Kick-off: tethered inspection ROV, 500 m

Our survey customers inspect dams, harbour walls and offshore structures. They need a large inspection ROV that carries a full sonar set and still goes over the side on one crane hook. We expect to build 20 a year. It is a premium product: reliability and repair on deck come before purchase cost.

**Work**
- Depth 500 m, in sea and fresh water. Water from 2 °C, storage on deck up to 50 °C.
- Push 500 N ahead while rising with 400 N; push 300 N sideways.
- Hold station in a 1.5 knot current with no more than 20° of pitch.
- Float up by itself if power fails, in fresh water too. In the sea it must do so with 3 kg (weighed in water) of added tools.

**Instruments**
- A profiling sonar, 5 kg at most, with a body of 101.6 mm diameter. It must turn ±150° and tilt ±70°, at 20°/s or faster, from the highest mounting on the vehicle.
- A scanning sonar (81 mm diameter, 269 mm tall) and a tracking beacon (72 mm diameter, 296 mm tall), both standing upright with a clear view.
- An HD zoom camera that can look straight up and straight down, a scaling laser, and at least 15,000 lumens.

**Interfaces**
- Our 14 mm tether brings 400 V DC, 5.8 kW in all, with data and an earth core. It may pull with 1,200 N astern or abeam.
- Single-hook lift, rated 2,400 N. The vehicle stands on deck without a cradle.

**Limits**
- 1,250 mm long, 950 mm wide and 1,100 mm high in any pose of the instruments; 135 kg in air.
- Enclosures to IP68 at working depth.
- The electronics must come out on deck without removing buoyancy or propulsion.

Processes and suppliers are open.

# The design

**What 500 m and one hook ask for**

At 500 m the sea presses with 1,025 × 9.81 × 500 = 5.0 MPa. That sizes every dry housing and pushes on every shaft that enters one. The other governing cases are the 2,400 N lift, the 1,200 N tether pull, and pitch: a tall sonar catches the current high up, so weight must lie low and buoyancy high.

**Plates that almost float**

A welded aluminium frame would be stiff, but each 10 kg of it weighs about 6 kg in the sea and needs some 9 litres of foam. Polypropylene is lighter than water. I use 19.05 mm plate throughout: two sides, a deck, inner plates, bulkheads, a truss and a skid. At 20 a year it is routed, with no tooling but drilling jigs.

Threads in plastic edges are poor for structural joints, so M6 screws pull on 20.6 mm barrel nuts, mostly set 25 mm in from the edge. These are acetal, and stainless at the lifting point.

**Buoyancy high, electronics low**

All the foam, 56 litres at 0.36 g/cm³, lies above the deck. In the sea it lifts 56 × (1.025 − 0.36) = 37 kg. It is routed into eight slabs. Three ASA shells, thermoformed from 3 mm sheet, protect the fore and aft stacks; injection tools would never pay at this volume.

The electronics could go in a tube. Two rows of boards, 206 mm wide overall and 50 mm high, need a 212 mm bore, which displaces over 14 litres low down, where buoyancy does harm. A flat box of 452 × 246 × 75 mm displaces 8.3 litres, so I hang that under the deck.

Its weak point is the flat floor. Unsupported over 206 mm, a 13 mm floor would see 5 × 206² / (2 × 13²) = 628 MPa. A central rib cuts the span to 97 mm and the stress to 139 MPa by the same formula. I carry 157 MPa as the closer estimate, against 276 MPa yield for 6061-T6. Base and lid are milled and hard anodised, with one O-ring between them.

A stainless stern rod with four rings adds 7 kg of fixed ballast and levels the vehicle.

**Six thrusters, none of them idle**

Separate pairs for ahead, sideways and up would also make six, but two 250 N thrusters give exactly 500 N ahead, with nothing in hand. Instead, four level thrusters stand at 35° to the centreline and share both jobs. Two more, canted 12°, give 2 × 250 × cos 12° = 489 N upward, plus roll control.

Four at 250 N would give 819 N ahead, but the fore pair pushes ahead in reverse and every two thrusters share 36 A at 48 V. I count on 600 N ahead together with 490 N up, to be proved in a tank.

**Turning a propeller without a shaft seal**

A sliding seal at 5 MPa is the usual leak. Here twelve-pole magnet rings drive the propeller through a fixed stainless can, and only static seals remain. The can's wall is 1 mm on a 15 mm mean radius. Even as an endless tube it buckles only at 193,000 × 1³ / (4 × 0.91 × 15³) = 15.7 MPa.

The propeller needs 3.3 N m at 2,400 rpm. The motor gives 900 W at 9,600 rpm, which is 0.9 N m. Through a 4:1 planetary stage at about 95% that makes 3.4 N m, 3% over, before eddy currents in the can. That has to be measured, and the propeller's pitch cut if it falls short. The coupling should slip at about 6.5 N m, well above the drive's peak of 3.7.

Bodies are turned from 6061-T6, propellers are investment cast in A356, and ducts are turned from HDPE pipe. Blade tips clear the duct by 1.5 mm.

**Aiming the profiling sonar**

With its centre of mass about 133 mm from the tilt axis, the sonar needs 5 × 9.81 × 0.133 = 6.5 N m in air at worst, and its arm and clamp add under 1 N m. A 0.23 N m motor with a 100:1 strain wave gear is rated 15 N m at 24°/s. A worm would hold without power, but its play would show in the sonar picture. Without power this gear may let the head fall on its stop, so that blow must be worked out and a brake added if it bends the arm. The same cartridge serves pan and tilt.

Kept dry, the housing would let the sea push on each 40 mm shaft with 6.3 kN. So it is filled with 0.4 litres of oil at sea pressure. From cold and deep to hot on deck the oil moves about 17 ml, and the compensator holds 50 ml. Hard stops stand at ±171.6° pan and ±82° tilt; the drivers home on them and keep about 2° off.

**Camera and light**

The camera swings between the inner plates. Even 4 kg at 59 mm from the axis needs 2.3 N m; the geared motor is rated 3 N m. The sea pushes the 12 mm axle into the drive with about 560 N, which its collar passes to a bush and not to the motor. Its two O-rings slide at full pressure and need a cycling test there. The acrylic port is 25.4 mm thick on a 56 mm aperture. Two 9,000 lumen lamps give 18,000.

**Hook and tether**

The best place for a hook is above the centre of mass, but the profiling sonar swings there. The loop goes 122 mm further aft, over the main bulkhead, and the vehicle hangs about 27° bow down. The pull across the loop is 2,400 × sin 27° = 1,090 N. A rod bent to a loop, with M12 threads, would see about 275 MPa in their roots and break at about 700: a factor of 2.5, where lifting gear is given about four. So the loop is cut from 19 mm 316 plate, and two M8 screws hold it from under a stainless strap. The sling pulls 61 mm above the strap and tips the loop about its aft edge, 9.5 mm from the screws. With the upward pull of 2,400 × cos 27° = 2,138 N, each screw takes (1,090 × 61 / 9.5 + 2,138) / 2 = 4.6 kN. In A4-70 it breaks at 36.6 × 700 = 25.6 kN, a factor of 5.6. The loop's legs see about 50 MPa, and 316 plate breaks at about 515.

A milled aluminium yoke takes the load on to the inner plates and the deck. Even if the strap's four M8 screws into the yoke held alone, each would take (1,090 × 70.5 + 2,138 × 28.6) / 9.5 / 4 = 3.6 kN, and with its flat head it breaks at about 20. The strap bends with about 115 MPa and the yoke's legs with 70; they break at 515 and 310. The yoke's barrel nuts press on the inner plates with about 4 MPa and its washers on the deck with 3, and polypropylene yields at about 30.

The tether is shackled to a stainless V-shaped post, at z 263. The level thrusters push at z 245, so holding 600 N on the tether pitches the vehicle with 600 × 0.018 = 11 N m, or 10 to 12°.

**Power and leads**

Three converters give 36 A each at 48 V: 5.2 kW for thrust, and about 0.6 kW for losses and the 24 V instruments. Each converter feeds two thrusters through a fuse board. Thrusters, instruments, lamps and tilt motor have different connectors, so no plug enters a socket of another kind. Clips hold leads away from the propellers, and slack loops serve the moving axes. The plastic frame insulates the metal housings from each other, so they carry zincs of their own.

**Building and opening it**

Everything starts from the deck: hangers, inner plates, truss, mounts and bulkheads, then the sides, ballast and skid. The box slides in from the bow and takes six screws. Camera, foam, pedestal, shells and thrusters follow. For service the leads are unplugged and the box slides out the same way.

**Check against the brief**

- Depth and IP68: to be tested under pressure. The box's floor has an estimated factor of 1.75 on yield, away from its screw holes. The stress there, and in the roof at the vent port, has still to be worked out.
- Thrust ahead and up: estimated 600 and 490 N; to be tested.
- Thrust sideways: 4 × 250 × sin 35° = 574 N before the loss in reverse and the current limits; to be tested.
- Pitch at 1.5 knots: estimated 15° in the sea and 17° in fresh water; to be tested. Pitch is passive. The greatest righting moment is 64 N m (54 in fresh water), while 600 N at 130 mm below the centre of drag makes 78 N m. The control therefore eases thrust beyond 20°, near 0.9 m/s, and full thrust is only for pulling against the tether.
- Buoyancy: estimated 4 kg in hand in the sea and 1 kg in fresh water; to be tested. Fresh water leaves little for tools. In the sea 3 kg of them leave 1 kg too. In either water a 5 kg sonar (4.2 is drawn) and soaked foam can use that up: foam must be added or ballast cut.
- Sonar travel and speed: met, ±170° and ±80° in use, at 24°/s. Its axis, at z 883, is the highest mounting. A full 35 N m stall on the tilt stop would just bend the arm, so the drivers home with their current held to 12 N m: above the 7.5 N m that the head needs at worst, and a third of the stall.
- Scanning sonar and beacon: a fully clear view is missed. Both rise above the frame, but the pedestal's column hides about 14° of either one's horizon, and they hide about 9° from each other. Any column that lifts the profiling sonar above them hides something, and when tilted right down towards one of them that sonar, 114 mm wide and then some 150 mm away, itself hides about 40°. So I put it to the buyer before release: may these sectors stay blind, if the pilot turns the vehicle or raises the profiling sonar to look into them?
- Camera: met, about 102° up and down at the stops; the scaling laser turns with it. Light: met, 18,000 lumens.
- Lift: by the sums above, the loop's screws keep a factor of 5.6 against breaking at 2,400 N, and the load path behind them keeps over four; to be proof loaded before release. Hung bow down, it lands bow first: the buyer is still to be asked if that will do; if not, the loop must move above the centre of mass and the pedestal make room for it.
- Tether pull: an astern pull loads each deck bolt with at most 1,200 × 112 / 60 / 2 = 1.1 kN, spread by a 24 mm washer; a pull abeam, with 1,200 × 112 / 160 / 2 = 0.4 kN before prying. Both to be proof loaded.
- Supply: to be tested; the inlet also takes the data and earth cores. Current limits hold thrust to 5.2 kW, which leaves 0.6 kW for converter losses and the 24 V side.
- Water at 2 °C and storage at 50 °C: met for the oil volume, 17 of 50 ml; electronics to be tested.
- Size: met, 1,127 × 826 × 987 mm over all poses. The frame is 1,100 mm long, but the camera hood swings about 27 mm past the bow when tilted, and is then unguarded. That stays open: the sides must reach at least 27 mm further ahead, and 1,250 mm leaves room.
- Mass: met on estimate. The specification carries 100 kg; my fuller sum with foam, oil and leads is 119 kg, to be weighed.
- Standing on deck: met, the sides reach 16 mm below all else. Electronics access: met, the box slides out under foam and camera, between the thrusters.
- Cost: not costed.

design.py (build123d, millimetres) builds the pieces and their assembly, and ends with product, the parts list, where each made piece names the folder of its shop programs. Its other words: bodies: what moves as one, the first standing still; joins: how the copies of a body hold; joints: a tree, each at 0 in the pose drawn; stops: copies that meet at the end of a range; couples: gears, screws, belts and cables; cables: drawn only; order: each copy with the way it comes from, and how far; show: about six seconds of the product at work; yearly: how many are made in a year; spec: the ratings, loads, sizes and flows of such a product; drives: what moves each axis; tools: tool points with their payload; tolerances: datums, sizes and fits that matter, by piece. Part 1 of 5:

FILE: design.py
"""Six-thruster inspection ROV for 500 m. x runs aft, y to starboard, z up from the skids."""
import math
from collections import defaultdict
from functools import cache

from build123d import *


# ---- Frame: polypropylene plate, M6 countersunk screws into barrel nuts
PLATE, EASE, TOOL_R = 19.05, 5, 7
HALF_L, HALF_W, HEIGHT = 550, 393.7, 589
GUARD_W, GUARD_R, POST_W, KEEL_H, WINDOW_R = 28, 128, 38, 57, 13
RAIL_LOW, RAIL_HIGH = 367, 404
BOW_KNEE, BOW_FOOT, STERN_KNEE, STERN_FOOT = 365, -448, 385, 524
BOW_WINDOW = ((-510, RAIL_LOW), (-162, RAIL_LOW), (-422, KEEL_H))
MID_WINDOW = ((-129, RAIL_LOW), (123, RAIL_LOW), (457, KEEL_H), (-389, KEEL_H))
STERN_WINDOW = ((160, RAIL_LOW), (514, RAIL_LOW), (494, KEEL_H))
DECK_Z, DECK_HALF_L, DECK_PITCH, BAY_END = 385, 543, 203.2, -132
DECK_LOW, DECK_TOP = DECK_Z - PLATE / 2, DECK_Z + PLATE / 2
FORE_X, MAIN_X, BULKHEAD_SCREWS = -101.6, 148, (454, 499)
MAIN_FRONT, MAIN_BACK = MAIN_X - PLATE / 2, MAIN_X + PLATE / 2
INNER_Y, INNER_NOSE, INNER_TOP, INNER_R = 135, -494, 508, 90
INNER_IN, INNER_OUT = INNER_Y - PLATE / 2, INNER_Y + PLATE / 2
INNER_DECK_X, INNER_SCREWS, INNER_END_SCREWS, CLEAT_X = (-473, -302, -158), (425, 480), (440, 484), (-384, -332, -280)
SPARE_HOLES = ((-536, 427), (-536, 480), (-124, 38))
INNER_SPARE_HOLES = ((-407, 481), (-302, 481), (-385, 448), (-227, 448))
SKID_X, SKID_Z, SKID_W, SKID_PITCH, SKID_WINDOW_W = -367, 37, 102, 66, 72
SKID_WINDOWS = ((-241, 204), (0, 140), (241, 204))
TRUSS_Z, TRUSS_BAR, TRUSS_END, TRUSS_WEB, TRUSS_PEAK, TRUSS_APEX, TRUSS_SCREW_Y, TRUSS_ANGLE = 35, (16, 38), 50, 29, 356, 32, 14, 39
ROD_X, ROD_Z, ROD_D, BALLAST_D, BALLAST_L, BALLAST_RINGS = 473, 50, 25.4, 57.15, 60, 4  # the stern rod carries the fixed ballast
BARREL_D, BARREL_HOLE, BARREL_EDGE, BARREL_SLOT = 20.637, 20.55, 25, (1.587, 1.5)  # a push fit
POST_X, POST_T, POST_R, POST_LEAN, POST_KNEE, POST_TAB, POST_FOOT = 478, 4.76, 7, 32, 280, (44, 53), (95, 96)  # the tether post: its tab's and its foot's width and reach
POST_SCREWS, POST_TIE_Z, EYE_Z, EYE_D = (60, 160), 240, 263, 14
TETHER_D, TETHER_CLIP_X, WAY_D, LEAD_WAY, RISER_SLOT = 14, 400, 21, (188, 193, 27), (109, 161, 45)  # the deck's ways take a plug each: x, y and the hole's diameter or the slot's length
CABLE_WINDOW = (146, 222, 455, 525)
STRAP_TOP, STRAP_T, STRAP_HALF, STRAP_PITCH, STRAP_NUT_Z = 544, 9.53, 103, 85, 505
STRAP_W, STRAP_SEAT = 39, STRAP_TOP - STRAP_T  # the strap runs on under the aft float
YOKE_X, YOKE_HALF, YOKE_LEG, YOKE_BEAM, YOKE_R, YOKE_PITCH = MAIN_X + PLATE, 146, 30, 40, 20, 34
HANGER_X, HANGER_L, HANGER_LOW, HANGER_PITCH, HANGER_WINDOW, CHEEK_Z = 68, 136, 146, 45, (60, 190, 320), 156  # the electronics box hangs low between two plates
LARGE_WASHER = (8.4, 24, 2)  # ISO 7093
LOOP_R, LOOP_W, LOOP_T, LOOP_RISE, LOOP_EASE = 30, 14, 19, 38, 4
HANG = 27  # degrees bow down, on the hook
ANGLE, ANGLE_T, ANGLE_L, ANGLE_SCREW, ANGLE_PITCH, ANGLE_EYE, ANGLE_R = 31.75, 6.35, 36, 19, 20, 21, 5
STAY_FOOT, STAY_HEAD, STAY_D, EYE_W, EYE_REACH = (-454, 40), (-480, 166), 9.525, 14, 17
HOLDER_X, HOLDER_Z, HOLDER_PITCH, HOLDER_T, HOLDER_GAP = (-227, 334), 43, 148, 1.9, 20
TAB_W, TAB_PITCH, TAB_H = 51, 95, 60

# ---- Floats: thermoformed shells over foam slabs
SKIN, RIM_R, TRIM, FOOT_GAP, END_GAP = 3, 6, 10, 0.1, 1
DRAFT = 3
NOSE_X, FORE_IN, FORE_OUT, FORE_H, FORE_R, FORE_EDGE_R = -541, 152, 386, 152, 105, 24
FORE_END, AFT_START = FORE_X - PLATE / 2, MAIN_BACK
TAIL_X, AFT_HALF, AFT_H, CREST_X, SHEER_R, SHOULDER_R, TAIL_R = 530, 388, 155, 190, 1700, 92, 96
VALLEY_Y, VALLEY_DEPTH, VALLEY_W = 160, 6, 50
LATCH_Y, SLOT_W, SLOT_DEPTH, HEAD_W, HEAD_DEPTH, LEDGE_H, LATCH_SCREW = 232, 27, 11, 53, 27, 70, 5
HOOK_X, HOOK_L, HOOK_BITE, LEDGE_SLOPE = 22, 8, 0.3, 40  # the ledge falls inward, so that the latch's hooks lie behind a lip
FORE_STUDS = ((-401, 232), (-175, 232))
AFT_STUDS = tuple((x, y) for x in (190, 314, 438) for y in (-249, 0, 249))
VENT_D, FLOAT_PIN, FORE_PIN_Z = 25, (233, 518), 516
LOWER_FOAM, FOAM_GAP, FOAM_NOSE, FOAM_TAIL, FORE_FOAM_TOP, FOAM_STEP_X = 75, 3, -524, 513, 143, 350  # heights from the deck's top
AFT_TERRACES = ((90, 504, 366, 85), (105, 487, 352, 60), (115, 472, 344, 80), (124, 446, 338, 85), (130, 409, 332, 85), (136, FOAM_STEP_X, 323, 20), (143, 258, 316, 20))  # height, tail, half width, corner
NUT_SEATS, CAP_H, CAP_PINS, KEEPER, KEEPER_LEAN = (127, 112), 19, 16, (12.7, 19.05, 27.5, 10), 2.4
CENTRE_X, CENTRE_HALF, CENTRE_T = (-122, MAIN_FRONT - 1), 123, LOWER_FOAM / 2
KNOB_X, KNOB_STEM, KNOB_D, KNOB_H, KNOB_T, KNOB_PINS = 71, 18, 50, 43.5, 4, 32
SONAR_X, SONAR_Y, SONAR_D, SONAR_RED, SONAR_H, BEACON_D, BEACON_H, SONAR_SCREW = -270, 262, 81, 217, 269, 72, 285, 24

# ---- Thrusters: z runs from the duct's inlet toward the motor
VECTOR, CANT, THRUSTER_Z = 35, 12, 245
FORE_INLET, AFT_INLET, VERTICAL_INLET, WELL_Y, WELL_D = (-274, 289), (389, 286), (18, 262, 392), 268, 214
DUCT_R, THROAT_R, DUCT_L, OUTLET_R, STRUT_Z, STRUT_D = 94, 77.5, 119, 86, -15, 7.938
DUCT_KNEE, SEAM_Z, VANE_Z, SEAM_W, SEAM_DEPTH = -26, -82, -70, 1.587, 0.8
NECK_R, BODY_R, COLLAR_R, COLLAR_Z, CAN_Z, CAP_Z, CAP_TOP = 28, 31, 34.5, (58, 64), -22, 88, 132
GEAR_Z, SHIELD_Z, SHIELD_T, MOTOR_R, GEAR_R, GEAR_RATIO, ESC_T, LEAD_PCD = -2, (36, 92), 8, 24, 21, 4, 8, 34
MOTOR_SHAFT_D, CENTRE_HOLE, BOND_GAP, SUN_Z, SUN_L, CARRIER_L = 9.525, 2, 0.02, 20, 13, 14
REAR_R, STATOR_L, PRELOAD_H, CAP_ROOF, GLAND_M = 24.5, 46, 1, 120, 16
RACE_SEAT, RACE_SLIP, RACE_W = 4.002, 8.009, 5  # a 688 bearing is tight on its shaft (k5) and slides in its shield (H7)
SUN_FLAT, CARRIER_FLAT, WAVE_FLAT = 2.5, 3, 2.5  # from the axis to each shaft's driving flat
MAGNET_Z, MAGNET_L, SPINDLE_Z, BUSH_END, SPINDLE_END = -82, 36, -96, -120, -128
SPINDLE_FLAT, KEYED_T, PROP_PLAY = 2.4, 1.52, 0.2  # the flat that keys the thrust washer, the washer's thickness and its gap to the bush
CAN_BORE, CAN_R, CAN_FLATS, MAGNET_GAP = 14.5, 15.5, 24, 0.5
PROP_R, PROP_PITCH, PROP_Z, PROP_TOP, PROP_STEP, BLADES, ROOT_R = 76, 122, -46, -24, -62, 3, 1
BLADE_ROWS = ((21, 14, 6), (40, 23, 5), (58, 31, 3.5), (78, 30, 2.2))  # radius, half chord, thickness
RING_Z, RING_L, RING_R, BARB_Z, BARB, THRUST_R, THRUST_T = -39, 12, 25, -67.5, 0.4, 11, 1.5
RING_BORE, RING_PRESS = 44.3, 0.09
MOUNT_SPAN, MOUNT_SCREWS, BAND_Z, BAND_W, BAND_T, BAND_SLOT = (22, 108), (40, 88), (40, 76), 12.7, 0.7, 46
LEVEL_WORM, UPRIGHT_WORM = 95, 165  # degrees round from the mount
LEVEL_REACH, UPRIGHT_REACH = DECK_LOW - THRUSTER_Z, MAIN_FRONT - VERTICAL_INLET[0]
CAN_THREAD, CAP_THREAD, FINE, PLUG_L, GROOVE_W = 34, 54, 1.5, 18, 2.65

# ---- Camera and its tilt drive
TILT_X, TILT_Z, TILT_POSE, LUG_HALF, LUG_LOW = -407, 350, 2, 40, 28
CAMERA_R, CAMERA_BORE, CAMERA_L, CAMERA_RISE, CAMERA_NOSE, CAMERA_BANDS = 46, 73, 306, 56, -134, (14, 81)
HOOD_R, HOOD_L, WINDOW_Z, WINDOW_T, WINDOW_D, HOOD_THREAD, BACK_THREAD, BACK_T = 50.8, 36, -24, 25.4, 80, 88, 76, 16
APERTURE, SEAT_T, GASKET_T, WINDOW_SEAL = 56, 12, 0.8, 15
KEY_D, KEY_L, KEY_RISE = 5, 12, 2.3  # a dowel in the cradle
CRADLE_X, CRADLE_HALF, CRADLE_LOW, CRADLE_TOP, EAR_T, AXLE_IN, AXLE_PIN = (-33, 95), 44, -14, 28, 17, 20, 32
LASER_Y, LASER_Z, LASER_D, LASER_L = 72, 40, 40, 100
LAMP_R, LAMP_SCREW, LONG_POST, SHORT_POST, CRADLE_LAMP_X, DECK_LAMP, LAMP_TOE = 33.5, 18, 57, 37, -4, (-515, 321), 15
TILT_R, NOSE_T, TILT_THREAD, TILT_L, TILT_PCD, TILT_MOTOR_PCD = 25, 8, 42, 140, 35, 32
TILT_MOTOR_L, AXLE_D, STOP_PIN_L, TRAY_RING = 84, 15.875, 28, (72.7, 68, 12.7)
TRAY_T, TRAY_R, TRAY_W, TRAY_L, TRAY_FOOT, TRAY_WAY, BLOCK, BLOCK_Z = 1.9, 2, 40, 201, 36, 10, (46, 48, 78), -103

# ---- Pedestal: z of a drive runs inward from its cap's outer face
PAN_X, HAT_TOP, HAT_T, HAT_HALF, HAT_FOOT, HAT_ANGLE, HAT_PITCH = -70, 558, 2.28, 63, 156, 40, 131
HAT_X, HAT_CROWN = -75, 63
HAT_EDGE = 0.4  # the bracket's cut edges are broken
BASE_W, BASE_T, BASE_SCREWS = 116, 7.94, (28, 40)
FOOT_T, FOOT_H, FOOT_PCD, LOBE_W, FOOT_HUB, FOOT_SEAT, HUB_SEAT = 12.5, 27.5, 84, 22, 44, 5, 11
FLANGE_R, FLANGE_T, FLANGE_PCD, TUBE_R, TUBE_BORE, SHAFT_OUT, OUTPUT_PCD = 50, 8, 89, 39, 33.1, 3, 27
PAN_Z = HAT_TOP + BASE_T + FOOT_H + SHAFT_OUT
HEAD_Z, CROSS_OFFSET, CROSS_L, CROSS_WAY, COPE_TIP = 757, 65.5, 134, 88, 15
COLUMN_L = HEAD_Z - PAN_Z
BEARING_W, BEARING_GAP, SPLINE_T, SPLINE_PCD, FLEX_PCD, DRIVER_PCD = 7, 12, 6.5, 54, 19, 43
BEARING_END = FLANGE_T + 2 * BEARING_W + BEARING_GAP
SPLINE_Z, DRIVER_Z = BEARING_END + 21.5, BEARING_END + 62
BEARING_PRELOAD, RETAINER_D, RETAINER_T, FLEX_BOSS, FLEX_BOSS_T = 0.02, 40, 1.52, 27.2, 3  # a size 17 flexspline seats on its boss alone
SHAFT_END = BEARING_END - BEARING_PRELOAD
FLEX_SEAT, FLEX_TOP = SHAFT_END + RETAINER_T, SHAFT_END + RETAINER_T + FLEX_BOSS_T
SPLINE_R, PILOT, END_PORTS, SEAT_END, WELD_STOCK, FLEX_BORE = 30, 2, 26, BEARING_END + 4, 0.4, 8
DOWEL_D, DOWEL_L, DOWEL_IN, DOWEL_TIGHT, DOWEL_EASY, FLANGE_EDGE = 4, 10, 6, 3.98, 4.03, 3
DOWEL_AT, DOWEL_ZONE = 45, 0.04  # the output dowels' angle, and the position zone of their holes
FINGER_AT, FINGER_W, FINGER_R, PAN_PIN_D, PAN_PIN_L, PAN_PIN_HOLE = 45, 7, 48, 6, 16, 5.98  # the pan stop
TILT_STOP, STOP_W, STOP_FACE, STOP_SCREW = 82, 15, (18, 36), 12  # the tilt stop
ARM_W, ARM_T, ARM_R, ARM_RISE, ARM_L, SADDLE_SCREW = 44, 7.94, 12, 56, 120, 30
HEAD_RISE, BEAM_R, CLAMP_R, CLAMP_W, CLAMP_SCREW, CLAMP_GAP, CLAMP_SEAT, CLAMP_SLOT, CLAMP_EDGE = 126.5, 50.8, 63.5, 34, 57, 0.5, 12, 9.525, 2
BEAM_BACK, BEAM_FRONT, FAN_R, FAN_W = 107, -55, 87.5, 114

# ---- Electronics box, in its own x and z. It is the heaviest thing aboard, so it hangs low and rights the vehicle
BOX_AT = (-80, 0, 106)
BOX_X, BOX_HALF, BOX_WALL, BOX_RIB, BOX_FLOOR, BOX_SEAM, BOX_H = (-122, 330), 123, 20, 12, 13, 36, 75  # floor and roof see 157 MPa at 50 bar
BOX_SCREWS = tuple((x, k * 116.5) for x in (-107, -20, 68, 155, 250, 315) for k in (-1, 1))
BOX_PASSES, BOX_DRAINS, DRAIN_W, BOX_EAR_Z, VENT_X, BOSS_D, BOSS_H = (71, 250), (-82, 71, 290), 16, 62, 71, 8, 17
BOX_CORNER, BOX_EDGE, BOX_COUNTERBORE = 2, 0.4, 9.5
SEAL_OFFSET, SEAL_W, SEAL_DEPTH, SEAL_CORD = 5, 4.8, 2.75, 3.53
PORT_Z, PLUG_OUT, ELBOW_OUT, ELBOW_RISE = 23, 40, 42, 21
SIDE_SOCKETS = {"camera tilt": (-1, -40), "sonar": (-1, 20), "fore port": (-1, 205), "vertical port": (-1, LEAD_WAY[0] - BOX_AT[0]),
                "beacon": (1, -40), "fixed lamp": (1, 20), "multibeam": (1, 135), "pedestal": (1, 170), "fore starboard": (1, 205), "vertical starboard": (1, LEAD_WAY[0] - BOX_AT[0])}
STERN_SOCKETS = {"aft port": -85, "camera": -50, "cradle lamp": -18, "tether": 18, "laser": 52, "aft starboard": 85}
BOW_LANES = {"camera": -88, "cradle lamp": -54, "laser": 54}
# Each supply has its own contact pattern and sleeve, so that no plug enters a socket of another kind; the 24 V instruments share one pin-out.
CONNECTORS = {"Thruster connector": (16, 24, 4), "Connector": (12, 19, 8), "Lamp connector": (12, 22, 3), "Tilt connector": (12, 16, 5)}  # thread, sleeve, contacts
LID_PORT_Z, DEPTH_Y, ANODE_Y, EARTH_X, EARTH_Y, LID_EARTH_Y = 50, 35, 80, 202, (16, 74), 46
POWER_STATIONS, FUSE_BOARD, FUSE_HOLES = ((-32, -50), (105, -50), (242, -50)), (84, 56), (74, 46)
FUSE_PINS, FUSE_OUT_Y, PLUG_PITCH = 29, 9, 7.2
CONTROL_PLUGS = {"supply": (60, 12), "cradle lamp": (60, -12), "fixed lamp": (41, -16), "camera tilt": (14, -27), "thrusters": (-20, -27), "heading": (36, 27), "depth": (14, 27), "link": (-8, 27), "payload": (-26, 27), "leak": (-44, 27)}
CONTROL_AT, CONTROL_BOARD, CONTROL_HOLES, BOARD_T = (16, 54), (140, 70), (120, 58), 1.6
PAYLOAD_AT, PAYLOAD_BOARD, PAYLOAD_HOLES = (148, 54), (92, 64), (82, 54)
PAYLOADS = ("sonar", "camera", "laser", "beacon", "pedestal", "multibeam", "multiplexer")
PAYLOAD_PLUGS = {name: (10.5 * (n - 3), -26) for n, name in enumerate(PAYLOADS)} | {"supply": (39, 14), "link": (-24, 26)}
MODULES = {"Bus converter": (110, 34, 10), "Payload converter": (70, 58, 13), "Multiplexer": (70, 44, 18), "Heading sensor": (40, 30, 12), "Leak probe": (30, 10, 4)}
MODULE_AT = {"Bus converter": POWER_STATIONS, "Payload converter": (PAYLOAD_AT,), "Multiplexer": ((248, 48),), "Heading sensor": ((-78, 80),), "Leak probe": ((-78, 30), (243, -90))}
LEAD_D, THIN_D, FORE_LANE, AFT_LANE, RISER_X = 9.5, 6, 151, 320, 85
CLIP_T, CLIPS = 2, {"Cable clip": (THIN_D, 12, 9), "Thruster cable clip": (LEAD_D, 12, 18), "Tether clip": (TETHER_D, 15, 10.5)}  # cable, reach, rise
CLIP_REACH, CLIP_RISE = CLIPS["Cable clip"][1:]
SIDE_LANES, SIDE_CLIP_X, CROSS_LANE, CROSS_CLIP_Y = (165, 205), -220, -340, 270  # clips keep the leads out of the fore thrusters
CRADLE_CLIP_X, CRADLE_CLIP_Z, PEDESTAL_CLIP_AT, BEAM_LOOP = 55, 6, 45, 75  # clips on the cradle and the cross tube keep the slack of the moving leads out of the thrusters
ZINC_D, ZINC_T, DRIVER_PLUG, MOTOR_PLUG, PLUG_IN, PLUG_GRIP = 16, 10, (18, 8, 9), (13, 5, 9), 5, 0.06  # small anodes, and the plugs inside the drives

PITCH = {2: 0.4, 3: 0.5, 4: 0.7, 5: 0.8, 6: 1, 8: 1.25, 12: 1.5, 16: 1.5}
WASHER_T, HEX_DRIVE, HEX_SOCKET = 1.6, 5, 5.15
CLEAR = {2: 2.4, 3: 3.4, 4: 4.5, 5: 5.5, 6: 6.6, 8: 9}
SIDES = (-1, 1)
UP, DOWN, AFT, AHEAD = (0, 0, 1), (0, 0, -1), (1, 0, 0), (-1, 0, 0)
HANGS, STANDS = (Align.CENTER, Align.CENTER, Align.MAX), (Align.CENTER, Align.CENTER, Align.MIN)
FLIP = Rot(180, 0, 0)


def sind(angle):
    return math.sin(math.radians(angle))


def cosd(angle):
    return math.cos(math.radians(angle))


def tand(angle):
    return math.tan(math.radians(angle))


def facing(point, out, across=None):
    """A place whose z points out of a face."""
    return Plane(origin=point, x_dir=across, z_dir=out).location


def circle_of(count, pcd, z, start=0, out=UP):
    return [facing((pcd / 2 * cosd(a), pcd / 2 * sind(a), z), out) for a in (start + 360 * k / count for k in range(count))]


def corners_of(length, width, at=(0, 0)):
    return [(at[0] + i * length / 2, at[1] + j * width / 2) for i in SIDES for j in SIDES]


def outline(plane, *points):
    """A polygon; a third number rounds that corner."""
    with BuildSketch(plane) as shape:
        Polygon(*[p[:2] for p in points], align=None)
        for u, v, *radius in points:
            if radius:
                fillet(shape.vertices().sort_by_distance((u, v, 0))[0], radius[0])
    return shape.sketch


def half_section(*points):
    """The (radius, z) outline of a turned piece; a third number chamfers that corner, or rounds it if negative."""
    with BuildSketch(Plane.XZ) as shape:
        Polygon(*[p[:2] for p in points], align=None)
        for r, z, *edge in points:
            if edge:
                (chamfer if edge[0] > 0 else fillet)(shape.vertices().sort_by_distance((r, z, 0))[0], abs(edge[0]))
    return shape.sketch


def hexagon(across, z):
    with BuildSketch(Plane.XY.offset(z)) as shape:
        RegularPolygon(across / 2, 6, major_radius=False)
    return shape.sketch


def flatten(reach, z, length):
    """A driving flat on the +x side of a shaft."""
    with Locations((reach, 0, z)):
        Box(5, 10, length, align=(Align.MIN, Align.CENTER, Align.MIN), mode=Mode.SUBTRACT)


def flatted_bore(d, reach, z, length):
    with BuildSketch(Plane.XY.offset(z)) as bore:
        Circle(d / 2)
        split(bisect_by=Plane.YZ.offset(reach + 0.01), keep=Keep.BOTTOM)
    extrude(bore.sketch, length, mode=Mode.SUBTRACT)


def drilled(places, d, depth, start=0):
    with Locations(*places), Locations((0, 0, -start)):
        Cylinder(d / 2, depth, align=HANGS, mode=Mode.SUBTRACT)


def countersunk(places, m, depth):
    """For ISO 10642."""
    drilled(places, CLEAR[m], depth)
    with Locations(*places):
        Cone(m / 2, 1.12 * m, 0.62 * m, align=HANGS, mode=Mode.SUBTRACT)


def tapped(places, m, depth):
    """A blind thread, drilled two pitches deeper."""
    drilled(places, m, depth)
    drilled(places, round(m - PITCH[m] + 0.01, 1), depth + 2 * PITCH[m])


def barrel_seats(places, grip=PLATE, edge=BARREL_EDGE):
    """A screw's hole in the plate's edge, and the cross hole for its barrel nut."""
    drilled(places, CLEAR[6], edge + 17, grip)
    with Locations(*places), Locations((0, 0, -grip - edge)):
        Cylinder(BARREL_HOLE / 2, 2 * PLATE, rotation=(0, 90, 0), mode=Mode.SUBTRACT)


def ease_edges(part, axis, radius=EASE):
    faces = part.faces().filter_by(axis).sort_by(axis)
    fillet(faces[0].edges() + faces[-1].edges(), radius)


def fold(start, thickness, radius, *legs, edge=0):
    """Sheet that runs on from start in legs: the length, the half width at either end, and the bend that follows. edge breaks its sides."""
    for length, near, far, turn in legs:
        if length:
            with BuildPart() as leg:
                extrude(outline(start, (-near, 0), (near, 0), (far, length), (-far, length)), thickness)
                if edge:
                    chamfer(leg.edges().filter_by(start).filter_by(Axis.X, reverse=True), edge)
            add(leg.part)
        if turn:
            start = start.shift_origin(start.from_local_coords((0, length, 0)))
            hinge = Axis(start.from_local_coords((0, 0, thickness + radius if turn > 0 else -radius)), (turn, 0, 0))
            with BuildSketch(Plane(start.origin, AFT, -start.y_dir)) as strip:
                Rectangle(2 * far, thickness, align=(Align.CENTER, Align.MIN))
                if edge:
                    chamfer(strip.vertices(), edge)
            revolve(strip.sketch, hinge, abs(turn))
            start = Plane(Vertex(start.origin).rotate(hinge, abs(turn)).center(), AFT, start.z_dir.rotate(Axis.X, turn))


def ring_groove(r, z, way, depth=1.55):
    """For a 2 mm O-ring."""
    return [(r, z), (r - depth, z), (r - depth, z + way * GROOVE_W), (r, z + way * GROOVE_W)]


def plug(m, z, way):
    """From a shoulder at z: a land with its O-ring groove, a relief and a fine thread."""
    r = m / 2
    return [(r + 1.05, z), *ring_groove(r + 1.05, z + way * 2.35, way), (r + 1.05, z + way * 7.5, 0.4), (r - 1.2, z + way * 7.5), (r - 1.2, z + way * 10), (r, z + way * 10), (r, z + way * PLUG_L, 1)]


def socket(m, z, way):
    """From a mouth at z, for a plug: a seal bore, a fine thread and its relief."""
    r = m / 2
    return [(r + 1.1, z, 0.8), (r + 1.1, z + way * 8), (r, z + way * 8), (r, z + way * 16), (r + 0.5, z + way * 16), (r + 0.5, z + way * (PLUG_L + 0.5))]


def thread(male, d, start, end, pitch=None):
    return {"male": male, "d": d, "pitch": pitch or PITCH.get(d, FINE), "from": [0, 0, start], "to": [0, 0, end]}


def plug_thread(m, z, way):
    return thread(True, m, z + way * PLUG_L, z + way * 10)


def socket_thread(m, z, way):
    return thread(False, m, z + way * 8, z + way * 16)


def threads_at(places, m, depth):
    return [{"male": False, "d": m, "pitch": PITCH[m], "from": list(p.position), "to": list((p * Pos(0, 0, -depth)).position)} for p in places]


# ======================================================================== Where things stand
def side_screws(k, spots, across):
    return [facing((x, k * (HALF_W + PLATE), z), (0, k, 0), across) for x, z in spots]


def deck_screws(k):
    return side_screws(k, [(DECK_PITCH * (n - 2.5), DECK_Z) for n in range(6)], DOWN)


def bulkhead_screws(k, x):
    return side_screws(k, [(x, z) for z in BULKHEAD_SCREWS], AFT)


def skid_screws(k):
    return side_screws(k, [(SKID_X + n * SKID_PITCH / 2, SKID_Z) for n in SIDES], DOWN)


def truss_screws(k):
    return side_screws(k, [(MAIN_X, TRUSS_Z)], AFT)


def rod_screws(k):
    return side_screws(k, [(ROD_X, ROD_Z)], UP)


def holder_screws(k, x):
    return side_screws(k, [(x + n * HOLDER_PITCH / 2, HOLDER_Z) for n in SIDES], UP)


def foot_angle_screws(k):
    return side_screws(k, [(STAY_FOOT[0] + ANGLE_SCREW, STAY_FOOT[1] + n * ANGLE_PITCH / 2) for n in SIDES], UP)


def head_angle_screws(k):
    return [Pos(STAY_HEAD[0] - ANGLE_SCREW, k * STAY_HEAD[1] + n * ANGLE_PITCH / 2, DECK_TOP) for n in SIDES]


def inner_deck_screws(k):
    return [facing((x, k * INNER_IN, DECK_Z), (0, -k, 0), DOWN) for x in INNER_DECK_X]


def inner_fore_screws(k):
    return [facing((FORE_X, k * INNER_IN, z), (0, -k, 0), AHEAD) for z in INNER_SCREWS]


def inner_main_screws(k):
    return [facing((MAIN_BACK + PLATE, k * INNER_Y, z), AFT, (0, 1, 0)) for z in INNER_END_SCREWS]


def hanger_screws(k):
    return [facing((HANGER_X + n * HANGER_PITCH, k * (BOX_HALF + PLATE / 2), DECK_TOP), UP, (0, k, 0)) for n in (-1, 0, 1)]


def box_ears(k):
    """The threads in the lid's wall by which the box hangs."""
    return [facing((HANGER_X - BOX_AT[0] + n * HANGER_PITCH, k * BOX_HALF, BOX_EAR_Z), (0, k, 0), AFT) for n in (-1, 0, 1)]


def box_screws(k):
    return [BOX * ear * Pos(0, 0, PLATE) for ear in box_ears(k)]


def connector_for(socket_name):
    kinds = {"tether": "Tether inlet", "port": "Thruster connector", "starboard": "Thruster connector", "lamp": "Lamp connector", "tilt": "Tilt connector"}
    return kinds.get(socket_name.split()[-1], "Connector")


def cleat_bolts(k):
    return [facing((x, k * INNER_Y, INNER_TOP), UP, (0, 1, 0)) for x in CLEAT_X]


def hat_screws(k):
    return [facing((HAT_X + n * HAT_PITCH, k * INNER_Y, INNER_TOP + HAT_T), UP, (0, 1, 0)) for n in (-1, 0, 1)]


def thruster_place(kind, k):
    """z toward the motor, x toward the plate that carries the thruster."""
    if kind == "vertical":
        x, y, z = VERTICAL_INLET
        return facing((x, k * y, z), (0, -k * sind(CANT), cosd(CANT)), AFT)
    (x, y), way = (FORE_INLET, 1) if kind == "fore" else (AFT_INLET, -1)
    return facing((x, k * y, THRUSTER_Z), (way * cosd(VECTOR), k * sind(VECTOR), 0), UP)


def mount_screws(reach, place=Pos()):
    return [place * facing((reach + PLATE, 0, z), (1, 0, 0), (0, 1, 0)) for z in MOUNT_SCREWS]


def latch_place(end, k):
    return Pos(NOSE_X, k * LATCH_Y, DECK_TOP) if end == "nose" else Pos(TAIL_X, k * LATCH_Y, DECK_TOP) * Rot(0, 0, 180)


def sonar_screws(k):
    return [facing((SONAR_X + n * SONAR_SCREW, k * SONAR_Y, DECK_LOW), DOWN) for n in SIDES]


def module_screws(name, at=(0, 0), z=0):
    return [Pos(at[0] + n * (MODULES[name][0] / 2 - 4), at[1], z) for n in SIDES]


APEX_SCREWS = [facing((MAIN_X, k * TRUSS_SCREW_Y, DECK_TOP), UP, AHEAD) for k in SIDES]
STRAP_BOLTS = [facing((MAIN_X, n * STRAP_PITCH, STRAP_TOP), UP, AFT) for n in (-1, 0, 1)]
STRAP_EDGE = STRAP_SEAT - STRAP_NUT_Z
YOKE_SCREWS = [Pos(YOKE_X, (n - 1.5) * YOKE_PITCH, STRAP_TOP) for n in range(4)]
YOKE_FEET = [facing((YOKE_X, k * (YOKE_HALF - YOKE_LEG / 2), DECK_LOW), DOWN) for k in SIDES]
YOKE_ANODE = facing((YOKE_X, 0, STRAP_SEAT - YOKE_BEAM), DOWN)
FLOAT_PINS = [facing((MAIN_FRONT, k * FLOAT_PIN[0], FLOAT_PIN[1]), AHEAD, (0, 1, 0)) for k in SIDES]
FORE_PINS = [facing((FORE_X + PLATE / 2, k * FLOAT_PIN[0], FORE_PIN_Z), AFT, (0, -1, 0)) for k in SIDES]
DECK_STUDS = [*[(x, k * y) for x, y in FORE_STUDS for k in SIDES], *AFT_STUDS]
POST_BOLTS = [Pos(x, y, DECK_TOP) for x, y in corners_of(*POST_SCREWS, (POST_X, 0))]
TETHER_CLIP = facing((TETHER_CLIP_X, STERN_SOCKETS["tether"] - CLIPS["Tether clip"][1], DECK_LOW), DOWN, (0, 1, 0))
BOX = Pos(BOX_AT)
CAMERA_AXIS = Pos(TILT_X, 0, TILT_Z) * Rot(0, -TILT_POSE, 0)
TILT_DRIVE = facing((TILT_X, -INNER_OUT, TILT_Z), (0, -1, 0), UP)
TILT_SCREWS = circle_of(3, TILT_PCD, -PLATE, out=DOWN)
AXLE_PINS = [facing((0, k * AXLE_PIN, CRADLE_LOW), DOWN) for k in SIDES]
PORTS = {**{name: facing((x, k * BOX_HALF, PORT_Z), (0, k, 0), AFT) for name, (k, x) in SIDE_SOCKETS.items()},
         **{name: facing((BOX_X[1], y, PORT_Z), AFT, (0, 1, 0)) for name, y in STERN_SOCKETS.items()}}
DECK_CLIPS = [facing((x, BOW_LANES[name] - k * CLIP_REACH, DECK_LOW), DOWN, (0, k, 0)) for name, k in (("camera", 1), ("cradle lamp", -1), ("laser", 1)) for x in (-40, 210)]
DECK_CLIPS += [facing((SIDE_CLIP_X, k * (y + CLIP_REACH), DECK_LOW), DOWN, (0, -k, 0)) for k in SIDES for y in SIDE_LANES]
DECK_CLIPS += [facing((CROSS_LANE - CLIP_REACH, k * CROSS_CLIP_Y, DECK_LOW), DOWN, AFT) for k in SIDES]
THRUSTER_CLIPS = [*[facing((x, k * (FORE_LANE + CLIP_REACH), DECK_LOW), DOWN, (0, -k, 0)) for k in SIDES for x in (-80, 72)], *[facing((AFT_LANE - CLIP_REACH, k * 180, DECK_LOW), DOWN, AFT) for k in SIDES]]
RISER_CLIPS = [facing((RISER_X, INNER_OUT, z), (0, 1, 0), across) for z, across in ((487, AFT), (499, AHEAD))]
BOSSES = [c for at in POWER_STATIONS for c in corners_of(*FUSE_HOLES, at)] + corners_of(*CONTROL_HOLES, CONTROL_AT) + corners_of(*PAYLOAD_HOLES, PAYLOAD_AT)
BASE_EARTHS = [Pos(EARTH_X, y, BOX_FLOOR) for y in EARTH_Y]
LID_EARTH = Pos(EARTH_X, LID_EARTH_Y, BOX_H - BOX_FLOOR) * FLIP
OUTPUT_DOWELS = circle_of(2, OUTPUT_PCD, -SHAFT_OUT, DOWEL_AT)
THRUSTER_ANODE = Rot(0, 0, 45) * facing((NECK_R, 0, STRUT_Z + 2), AFT, UP)
CAMERA_ANODE, TILT_ANODE, PEDESTAL_ANODE = facing((0, -28, -CAMERA_L), DOWN), Pos(-19, 0, TILT_L), Pos(-END_PORTS, 0, CROSS_L)


# ======================================================================== Frame
@cache
def make_port_side():
    plane, top, end = Plane.XZ.offset(HALF_W), HEIGHT - GUARD_W, HALF_L - GUARD_W
    fore, main, half, r = FORE_X, MAIN_X, POST_W / 2, WINDOW_R
    with BuildPart() as side:
        extrude(outline(plane, (-HALF_L, HEIGHT, GUARD_R), (-HALF_L, BOW_KNEE, 40), (BOW_FOOT, 0, 55), (STERN_FOOT, 0, 50), (HALF_L, STERN_KNEE, 200), (HALF_L, HEIGHT, GUARD_R)), PLATE)
        windows = [[(-end, RAIL_HIGH, r), (fore - half, RAIL_HIGH, r), (fore - half, top, r), (-end, top, GUARD_R - GUARD_W)],
                   [(fore + half, RAIL_HIGH, r), (main - half, RAIL_HIGH, r), (main - half, top, r), (fore + half, top, r)],
                   [(main + half, RAIL_HIGH, r), (end, RAIL_HIGH, r), (end, top, GUARD_R - GUARD_W), (main + half, top, r)],
                   *[[(x, z, r) for x, z in window] for window in (BOW_WINDOW, MID_WINDOW, STERN_WINDOW)]]
        for window in windows:
            extrude(outline(plane, *window), PLATE, mode=Mode.SUBTRACT)
        ease_edges(side, Axis.Y)
        countersunk(deck_screws(-1) + bulkhead_screws(-1, fore) + bulkhead_screws(-1, main) + skid_screws(-1) + truss_screws(-1) + rod_screws(-1)
                    + foot_angle_screws(-1) + [s for x in HOLDER_X for s in holder_screws(-1, x)], 6, PLATE)
        countersunk(side_screws(-1, SPARE_HOLES, UP), 6, PLATE)
    return side.part


@cache
def make_starboard_side():
    with BuildPart() as side:
        add(mirror(make_port_side(), Plane.XZ, mode=Mode.PRIVATE))
    return side.part


@cache
def make_deck():
    plane = Plane.XY.offset(DECK_LOW)
    half = [(DECK_HALF_L, HALF_W), (-DECK_HALF_L, HALF_W), (-DECK_HALF_L, INNER_OUT, 25), (BAY_END, INNER_OUT, TOOL_R)]
    top = lambda spots: [Pos(x, y, DECK_TOP) for x, y in spots]
    with BuildPart() as deck:
        extrude(outline(plane, *half, *[(x, -y, *r) for x, y, *r in reversed(half)]), PLATE)
        with BuildSketch(plane):
            for k in SIDES:
                with Locations((VERTICAL_INLET[0], k * WELL_Y)):
                    Circle(WELL_D / 2)
                with Locations((LEAD_WAY[0], k * LEAD_WAY[1])):  # cable ways
                    Circle(LEAD_WAY[2] / 2)
            with Locations(RISER_SLOT[:2]):
                SlotOverall(RISER_SLOT[2], WAY_D)
        extrude(amount=PLATE, mode=Mode.SUBTRACT)
        for k in SIDES:
            barrel_seats(deck_screws(k) + inner_deck_screws(k))
            countersunk(head_angle_screws(k) + hanger_screws(k) + [s for kind in ("fore", "aft") for s in mount_screws(LEVEL_REACH, thruster_place(kind, k))], 6, PLATE)
            drilled(sonar_screws(k), CLEAR[6], PLATE)
            drilled([latch_place(end, k) * Pos(LATCH_SCREW, 0, 0) for end in ("nose", "tail")], CLEAR[5], PLATE)
        countersunk(APEX_SCREWS + top([DECK_LAMP]), 6, PLATE)
        drilled(POST_BOLTS + YOKE_FEET, CLEAR[8], PLATE)
        drilled(top(DECK_STUDS + [(KNOB_X, 0)]), 8, PLATE)  # M8
        tapped(DECK_CLIPS + THRUSTER_CLIPS + [TETHER_CLIP], 4, 15)
        drilled(top([(SONAR_X, k * SONAR_Y) for k in SIDES]), WAY_D, PLATE)
    return deck.part


def inner_plate(k):
    lug, low, step = (TILT_X - LUG_HALF, TILT_X + LUG_HALF), TILT_Z - LUG_LOW, BAY_END - 2 * TOOL_R
    with BuildPart() as plate:
        extrude(outline(Plane.XZ.offset(-k * INNER_Y), (INNER_NOSE, DECK_LOW), (lug[0], DECK_LOW, TOOL_R), (lug[0], low, 30), (lug[1], low, 30), (lug[1], DECK_LOW, TOOL_R), (step, DECK_LOW),
                        (step, DECK_TOP, TOOL_R), (MAIN_FRONT, DECK_TOP), (MAIN_FRONT, INNER_TOP), (INNER_NOSE, INNER_TOP, INNER_R)), PLATE / 2, both=True)
        countersunk(inner_deck_screws(k) + inner_fore_screws(k), 6, PLATE)
        barrel_seats(inner_main_screws(k), 2 * PLATE)
        barrel_seats(cleat_bolts(k), 0)
        barrel_seats(hat_screws(k), HAT_T)
        inside = lambda spots: [facing((x, k * INNER_IN, z), (0, -k, 0)) for x, z in spots]
        drilled(inside(INNER_SPARE_HOLES), CLEAR[6], PLATE)
        drilled(inside([(TILT_X, TILT_Z)]), 14 if k > 0 else WAY_D, PLATE)
        if k < 0:
            countersunk([TILT_DRIVE * TILT_SCREWS[0]], 4, PLATE)
            drilled([TILT_DRIVE * s for s in TILT_SCREWS[1:]], CLEAR[4], PLATE)
        else:
            tapped(RISER_CLIPS, 4, 15)
    return plate.part


@cache
def make_port_inner_plate():
    return inner_plate(-1)


@cache
def make_starboard_inner_plate():
    return inner_plate(1)


@cache
def make_main_bulkhead():
    plane, seat, notch = Plane.YZ.offset(MAIN_FRONT), STRAP_SEAT, STRAP_HALF + 3.5  # room for the cutter at the strap's ends
    y0, y1, z0, z1 = CABLE_WINDOW
    with BuildPart() as bulkhead:
        with BuildSketch(plane) as face:
            with BuildLine():
                FilletPolyline((0, seat), (notch, seat), (notch, STRAP_TOP), (150, STRAP_TOP), radius=3.5)
                ThreePointArc((150, STRAP_TOP), (235, 551), (HALF_W, 520))
                Polyline((HALF_W, 520), (HALF_W, DECK_TOP), (0, DECK_TOP), (0, seat))
            make_face()
            fillet(face.vertices().sort_by_distance((150, STRAP_TOP, 0))[0], 60)
            with Locations(((y0 + y1) / 2, (z0 + z1) / 2)):
                RectangleRounded(y1 - y0, z1 - z0, WINDOW_R, mode=Mode.SUBTRACT)
            with Locations((LOOP_R, seat)):  # room for the heads of the loop's screws
                RectangleRounded(25, 30, 3.5, mode=Mode.SUBTRACT)
            mirror(about=Plane.YZ)
        extrude(amount=PLATE)
        for k in SIDES:
            barrel_seats(bulkhead_screws(k, MAIN_X))
            countersunk(mount_screws(UPRIGHT_REACH, thruster_place("vertical", k)), 6, PLATE)
            drilled(inner_main_screws(k), CLEAR[6], PLATE, PLATE)
        barrel_seats(STRAP_BOLTS, STRAP_T, STRAP_EDGE)
        drilled(FLOAT_PINS, 8, PLATE)  # M8
    return bulkhead.part


@cache
def make_fore_bulkhead():
    with BuildPart() as bulkhead:
        with BuildSketch(Plane.YZ) as face:
            with BuildLine():
                ThreePointArc((INNER_OUT, 547), (235, 555), (HALF_W, 517))
                Polyline((HALF_W, 517), (HALF_W, DECK_TOP), (INNER_OUT, DECK_TOP), (INNER_OUT, 547))
            make_face()
            fillet(face.vertices().sort_by_distance((INNER_OUT, 547, 0))[0], 20)
        extrude(amount=PLATE / 2, both=True)
        barrel_seats([Pos(-FORE_X, 0, 0) * s for s in bulkhead_screws(1, FORE_X) + inner_fore_screws(1)])
        drilled([Pos(-FORE_X, 0, 0) * FORE_PINS[1]], 8, PLATE)  # M8
    return bulkhead.part


@cache
def make_truss():
    plane, (low, bar) = Plane.YZ.offset(MAIN_FRONT), TRUSS_BAR
    knee, foot = (TRUSS_PEAK - TRUSS_END) / tand(TRUSS_ANGLE), (TRUSS_PEAK - bar) / tand(TRUSS_ANGLE) - TRUSS_WEB / sind(TRUSS_ANGLE)
    half = [(HALF_W, low), (HALF_W, TRUSS_END), (knee, TRUSS_END, WINDOW_R), (TRUSS_APEX, TRUSS_PEAK - TRUSS_APEX * tand(TRUSS_ANGLE), WINDOW_R), (TRUSS_APEX, DECK_LOW)]
    roof, cheek = lambda y: bar + (foot - y) * tand(TRUSS_ANGLE), BOX_HALF + 0.3
    window = [(foot, bar, TOOL_R), (foot - (CHEEK_Z - bar) / tand(TRUSS_ANGLE), CHEEK_Z, WINDOW_R), (cheek, CHEEK_Z, TOOL_R), (cheek, roof(cheek), WINDOW_R)]
    with BuildPart() as truss:  # the apex, and the two cheeks that steady the box
        extrude(outline(plane, *half, *[(-y, *rest) for y, *rest in reversed(half)]), PLATE)
        extrude(outline(plane, *window, (0, roof(0), 130), *[(-y, *rest) for y, *rest in reversed(window)]), PLATE, mode=Mode.SUBTRACT)
        ease_edges(truss, Axis.X)
        barrel_seats(truss_screws(-1) + truss_screws(1) + APEX_SCREWS)
    return truss.part


@cache
def make_box_hanger():
    plane, (width, sill, head), centred = Plane.XZ.offset(-BOX_HALF - PLATE), HANGER_WINDOW, Pos(-HANGER_X, 0, 0)
    with BuildPart() as hanger:
        extrude(outline(plane, (-HANGER_L / 2, DECK_LOW), (-HANGER_L / 2, HANGER_LOW, WINDOW_R), (HANGER_L / 2, HANGER_LOW, WINDOW_R), (HANGER_L / 2, DECK_LOW)), PLATE)
        with BuildSketch(plane), Locations((0, (sill + head) / 2)):
            RectangleRounded(width, head - sill, WINDOW_R)
        extrude(amount=PLATE, mode=Mode.SUBTRACT)
        barrel_seats([centred * s for s in hanger_screws(1)])
        countersunk([centred * s for s in box_screws(1)], 6, PLATE)
    return hanger.part


@cache
def make_skid():
    with BuildPart() as skid:
        with BuildSketch(Plane.XY.offset(SKID_Z)), Locations((SKID_X, 0)):
            Rectangle(SKID_W, 2 * HALF_W)
            for y, length in SKID_WINDOWS:
                with Locations((0, y)):
                    RectangleRounded(SKID_WINDOW_W, length, WINDOW_R, mode=Mode.SUBTRACT)
        extrude(amount=PLATE / 2, both=True)
        ease_edges(skid, Axis.Z)
        barrel_seats(skid_screws(-1) + skid_screws(1))
    return skid.part


def tapped_rod(d, length, depth):
    with BuildPart() as rod:
        Cylinder(d / 2, length)
        tapped([facing((0, 0, k * length / 2), (0, 0, k)) for k in SIDES], 6, depth)
    return rod.part


@cache
def make_stern_rod():
    return tapped_rod(ROD_D, 2 * HALF_W, 19)


BALLAST_SCREW = facing((BALLAST_D / 2, 0, BALLAST_L / 2), AFT)


def ballast_blank():
    return sleeve(BALLAST_D, BALLAST_L, ROD_D + 0.2)


@cache
def make_ballast_ring():  # the rings level the vehicle, and are slid along the rod to take out a list
    with BuildPart() as weight:
        add(ballast_blank())
        drilled([BALLAST_SCREW], 8, BALLAST_D / 2)  # M8
    return weight.part


def stay_eyes(k):
    return (Vector(STAY_FOOT[0] + ANGLE_T + EYE_W / 2, k * (HALF_W - ANGLE_EYE), STAY_FOOT[1]),
            Vector(STAY_HEAD[0] + EYE_W / 2, k * STAY_HEAD[1], DECK_LOW - ANGLE_EYE))


STAY_RUN = stay_eyes(1)[1] - stay_eyes(1)[0]
STAY_L, STAY_LEAN = STAY_RUN.length - 2 * EYE_REACH, math.degrees(math.asin(-STAY_RUN.X / STAY_RUN.length))


@cache
def make_stay():
    return tapped_rod(STAY_D, STAY_L, 18)


@cache
def make_stay_angle():
    with BuildPart() as angle:
        extrude(outline(Plane.XY, (0, 0), (ANGLE, 0), (ANGLE, ANGLE_T), (ANGLE_T, ANGLE_T), (ANGLE_T, ANGLE), (0, ANGLE)), ANGLE_L / 2, both=True)
        fillet(angle.edges().filter_by(Axis.X).group_by(Axis.Y)[-1], ANGLE_R)
        drilled([facing((ANGLE_SCREW, 0, n * ANGLE_PITCH / 2), (0, -1, 0)) for n in SIDES], 6, ANGLE_T)  # M6
        drilled([facing((0, ANGLE_EYE, 0), AHEAD)], CLEAR[6], ANGLE_T)
    return angle.part


def barrel_nut():
    with BuildPart() as nut:
        revolve(half_section((0, -PLATE / 2), (BARREL_D / 2, -PLATE / 2, 0.6), (BARREL_D / 2, PLATE / 2, 0.6), (0, PLATE / 2)), Axis.Z)
    return nut.part


def slotted_barrel_nut():
    """It is pushed in flush and stays; a screwdriver turns its slot, which lies along the thread, toward the screw."""
    with BuildPart() as nut:
        add(barrel_nut())
        Cylinder(3, BARREL_D + 1, rotation=(0, 90, 0), mode=Mode.SUBTRACT)  # M6
        with Locations((0, 0, PLATE / 2)):
            Box(BARREL_D + 1, *BARREL_SLOT, align=HANGS, mode=Mode.SUBTRACT)
    return nut.part


@cache
def make_barrel_nut():
    return slotted_barrel_nut()


@cache
def make_steel_barrel_nut():  # under the lifting strap, and for the lifting yoke's screws
    return slotted_barrel_nut()


POST_WEB = (DECK_LOW - POST_KNEE - POST_R - POST_T) / cosd(POST_LEAN)
POST_FLANGE = POST_FOOT[1] - POST_R - POST_T - POST_WEB * sind(POST_LEAN)

@cache
def make_tether_post():
    """Two of these stand back to back as a V under the deck, so that a pull abeam only stretches one leg and presses the other.
    The tether's mesh grip is shackled to their eye, near the level thrusters' height."""
    knee, tab, foot = Plane.XZ.shift_origin((0, 0, POST_KNEE)), POST_TAB[0] / 2, POST_FOOT[0] / 2
    with BuildPart() as post:
        extrude(outline(knee, (-tab, 0), (-tab, -POST_TAB[1], WINDOW_R), (tab, -POST_TAB[1], WINDOW_R), (tab, 0)), POST_T)
        fold(knee, POST_T, POST_R, (0, tab, tab, POST_LEAN), (POST_WEB, tab, foot, 90 - POST_LEAN), (POST_FLANGE, foot, foot, 0))
        drilled([facing((0, 0, EYE_Z), (0, 1, 0))], EYE_D, POST_T)
        drilled([facing((0, 0, POST_TIE_Z), (0, 1, 0)), *[Pos(n * POST_SCREWS[0] / 2, -POST_SCREWS[1] / 2, DECK_LOW) for n in SIDES]], CLEAR[8], POST_T)
    return post.part


@cache
def make_lifting_strap():
    """Its front row of bolts goes into the bulkhead; the row behind, under the aft float, takes the loop's pull into the yoke."""
    with BuildPart() as strap:
        with BuildSketch():
            with Locations(((STRAP_W - PLATE) / 2, 0)):
                RectangleRounded(STRAP_W, 2 * STRAP_HALF, 1.5)
            with GridLocations(0, STRAP_PITCH, 1, 3):
                Circle(CLEAR[6] / 2, mode=Mode.SUBTRACT)
            with GridLocations(0, 2 * LOOP_R, 1, 2):
                Circle(CLEAR[8] / 2, mode=Mode.SUBTRACT)
        extrude(amount=STRAP_T)
        countersunk([Pos(-MAIN_X, 0, -STRAP_SEAT) * s for s in YOKE_SCREWS], 8, STRAP_T)
    return strap.part


@cache
def make_lifting_yoke():
    """Behind the main bulkhead, it carries the strap's pull and twist in metal to both inner plates and down to the deck."""
    inside = YOKE_HALF - YOKE_LEG
    half = [(inside, STRAP_SEAT - YOKE_BEAM, YOKE_R), (inside, DECK_TOP), (YOKE_HALF, DECK_TOP), (YOKE_HALF, STRAP_SEAT, YOKE_R)]
    with BuildPart() as yoke:
        extrude(outline(Plane.YZ.offset(MAIN_BACK), *half, *[(-y, *rest) for y, *rest in reversed(half)]), PLATE)
        countersunk([s for k in SIDES for s in inner_main_screws(k)], 6, PLATE)
        tapped([s * Pos(0, 0, -STRAP_T) for s in YOKE_SCREWS], 8, 18)
        tapped([s * Pos(0, 0, -PLATE) for s in YOKE_FEET], 8, 21.5)
        tapped([YOKE_ANODE], 4, 7.5)
    return yoke.part


LOOP_SCREWS = [facing((0, k * LOOP_R, 0), DOWN) for k in SIDES]


@cache
def make_lifting_loop():
    """It stands aft of the centre of mass, so the sling pulls across its plane: twice the vehicle's weight pulls each of its two screws with 4.6 kN,
    and an M8 screw of A4-70 breaks at 25.6. Its edges are rounded for the hook."""
    inside, outside = LOOP_R - LOOP_W / 2, LOOP_R + LOOP_W / 2
    with BuildPart() as loop:
        with BuildSketch(Plane.YZ):
            with BuildLine():
                ThreePointArc((-outside, LOOP_RISE), (0, LOOP_RISE + outside), (outside, LOOP_RISE))
                Polyline((outside, LOOP_RISE), (outside, 0), (inside, 0), (inside, LOOP_RISE))
                ThreePointArc((inside, LOOP_RISE), (0, LOOP_RISE + inside), (-inside, LOOP_RISE))
                Polyline((-inside, LOOP_RISE), (-inside, 0), (-outside, 0), (-outside, LOOP_RISE))
            make_face()
        extrude(amount=LOOP_T / 2, both=True)
        fillet([e for e in loop.edges() if abs(e.center().X) > LOOP_T / 2 - 0.1 and e.center().Z > 1], LOOP_EASE)
        tapped(LOOP_SCREWS, 8, 18)
    return loop.part


@cache
def make_ballast_holder():
    """Slotted trim weights slide over the two tabs and are clipped through the slots."""
    ear, near, far = HOLDER_PITCH / 2 + 11, (TAB_PITCH - TAB_W) / 2, (TAB_PITCH + TAB_W) / 2
    half = [(ear, -11, 5), (ear, 11, 5), (far, 11, 3), (far, TAB_H, 6), (near, TAB_H, 6), (near, 11, 4)]
    with BuildPart() as holder:
        extrude(outline(Plane.XY, *half, *[(-x, y, r) for x, y, r in reversed(half)]), HOLDER_T)
        drilled([Pos(n * HOLDER_PITCH / 2, 0, HOLDER_T) for n in SIDES], CLEAR[6], HOLDER_T)
        with BuildSketch(), Locations(*[(n * TAB_PITCH / 2, TAB_H - 6) for n in SIDES]):
            SlotOverall(10, 3.5)
        extrude(amount=HOLDER_T, mode=Mode.SUBTRACT)
    return holder.part


def sleeve(d, length, bore=CLEAR[6]):
    with BuildPart() as tube:
        revolve(half_section((bore / 2, 0), (d / 2, 0, 0.5), (d / 2, length, 0.5), (bore / 2, length)), Axis.Z)
    return tube.part


@cache
def make_holder_spacer():
    return sleeve(12.7, HOLDER_GAP)


# ======================================================================== Floats
def ledge_height(x):
    return LEDGE_H + (HOOK_X - x) * tand(LEDGE_SLOPE)


def latch_recess(grow):
    low = LEDGE_H - 15
    with BuildPart() as recess:
        for width, depth, floor in ((HEAD_W, HEAD_DEPTH, low), (SLOT_W, SLOT_DEPTH, -30)):
            with BuildSketch(Plane.XY.offset(floor - grow)):
                RectangleRounded(2 * (depth + grow), width + 2 * grow, 4 + grow)
            extrude(amount=AFT_H - floor, taper=-DRAFT)
            if floor == low:
                split(bisect_by=Plane((HOOK_X, 0, LEDGE_H), z_dir=(sind(LEDGE_SLOPE), 0, cosd(LEDGE_SLOPE))).offset(-grow))
    return recess.part


def recess_rims(hull):
    """The outside edges of the latch recesses."""
    rims = []
    for edge in hull.edges():
        at = edge @ 0.5
        if abs(abs(at.Y) - LATCH_Y) < HEAD_W and abs(at.X) > TAIL_X - 3 * HEAD_DEPTH and at.Z > 1 - TRIM:
            a, b = [face.normal_at(at) for face in hull.faces() if any(edge.is_same(e) for e in face.edges())]
            if a.dot(b) < 0.95 and not hull.is_inside(at + (a - b).normalized() * 0.3):
                rims.append(edge)
    return rims


@cache
def fore_hull(inset):
    """The starboard float's outside, or with inset its forming tool; it runs on past the trim lines."""
    edge, high = inset - TRIM * tand(DRAFT), FORE_H - inset + TRIM
    length, width, lean = FORE_END - NOSE_X + 3 * TRIM, FORE_OUT - FORE_IN - 2 * edge, high * tand(DRAFT)
    with BuildPart() as hull:
        with Locations(Pos(NOSE_X + edge, FORE_OUT - edge, -TRIM) * Rot(90, 0, 0)):
            Wedge(length, high, width, lean, lean, length - lean, width - lean, align=Align.MIN)
        top, nose = hull.faces().sort_by(Axis.Z)[-1], hull.faces().sort_by(Axis.X)[0]
        fillet([top.edges().sort_by(Axis.X)[0], top.edges().sort_by(Axis.Y)[-1], nose.edges().sort_by(Axis.Y)[-1]], FORE_R - inset)
        fillet([e for e in hull.faces().sort_by(Axis.Y)[0].edges() if e.center().Z > 0 and e.center().X < FORE_END], FORE_EDGE_R - inset)
        with Locations((NOSE_X, LATCH_Y)):
            add(latch_recess(inset), mode=Mode.SUBTRACT)
        fillet(recess_rims(hull.part), RIM_R - inset)
    return hull.part


def aft_section(y, inset, dip):
    """The aft float's side profile at y: a long sheer, the round tail and the drafted transom."""
    lean, radius, start, low = DRAFT * y / AFT_HALF, TAIL_R - inset, AFT_START - 2 * TRIM, -2 * TRIM
    top = lambda x: AFT_H - inset - dip - (x - CREST_X) ** 2 / (2 * SHEER_R)
    slope = math.degrees(math.atan((TAIL_X - TAIL_R - CREST_X) / SHEER_R))
    knee = TAIL_X - TAIL_R + radius * sind(slope)
    heel = (TAIL_X - TAIL_R + radius * cosd(DRAFT), top(knee) - radius * (cosd(slope) - sind(DRAFT)))
    with BuildSketch(Plane((0, y, 0), AFT, (0, -cosd(lean), -sind(lean)))) as section:
        with BuildLine():
            ThreePointArc([(x, top(x)) for x in (start, (start + knee) / 2, knee)])
            RadiusArc((knee, top(knee)), heel, radius)
            Polyline(heel, (heel[0] + (heel[1] - low) * tand(DRAFT), low), (start, low), (start, top(start)))
        make_face()
    return section.sketch


@cache
def aft_hull(inset):
    crown, radius = AFT_HALF - SHOULDER_R, SHOULDER_R - inset
    rows = [(y, inset, VALLEY_DEPTH * math.exp(-((y - VALLEY_Y) / VALLEY_W) ** 2)) for y in (crown * k / 13 for k in range(13))]
    rows += [(crown + radius * sind(a), SHOULDER_R - radius * cosd(a), 0) for a in range(0, 85, 14)]
    with BuildPart() as hull:
        loft([aft_section(k * y, edge, dip) for k, side in ((-1, rows[:0:-1]), (1, rows)) for y, edge, dip in side])
        split(bisect_by=Plane.XY.offset(-TRIM))
        with Locations(*[Location((TAIL_X, k * LATCH_Y), 180) for k in SIDES]):
            add(latch_recess(inset), mode=Mode.SUBTRACT)
        fillet(recess_rims(hull.part), RIM_R - inset)
    return hull.part


def fore_shell(k):
    with BuildPart() as shell:
        add(fore_hull(0))
        split(bisect_by=Plane.XY.offset(FOOT_GAP))
        split(bisect_by=Plane.YZ.offset(FORE_END - END_GAP), keep=Keep.BOTTOM)
        add(fore_hull(SKIN), mode=Mode.SUBTRACT)
        drilled([Pos(x, y, AFT_H) for x, y in FORE_STUDS], VENT_D, 20)
        drilled([Pos(SONAR_X, SONAR_Y, AFT_H)], (BEACON_D if k > 0 else SONAR_D) + 1, 20)
        if k < 0:
            mirror(about=Plane.XZ, mode=Mode.REPLACE)
    return shell.part


@cache
def make_port_float():
    return fore_shell(-1)


@cache
def make_starboard_float():
    return fore_shell(1)


@cache
def make_aft_float():
    with BuildPart() as shell:
        add(aft_hull(0))
        split(bisect_by=Plane.XY.offset(FOOT_GAP))
        split(bisect_by=Plane.YZ.offset(AFT_START + END_GAP))
        add(aft_hull(SKIN), mode=Mode.SUBTRACT)
        drilled([Pos(x, y, AFT_H + 1) for x, y in AFT_STUDS], VENT_D, 45)
    return shell.part
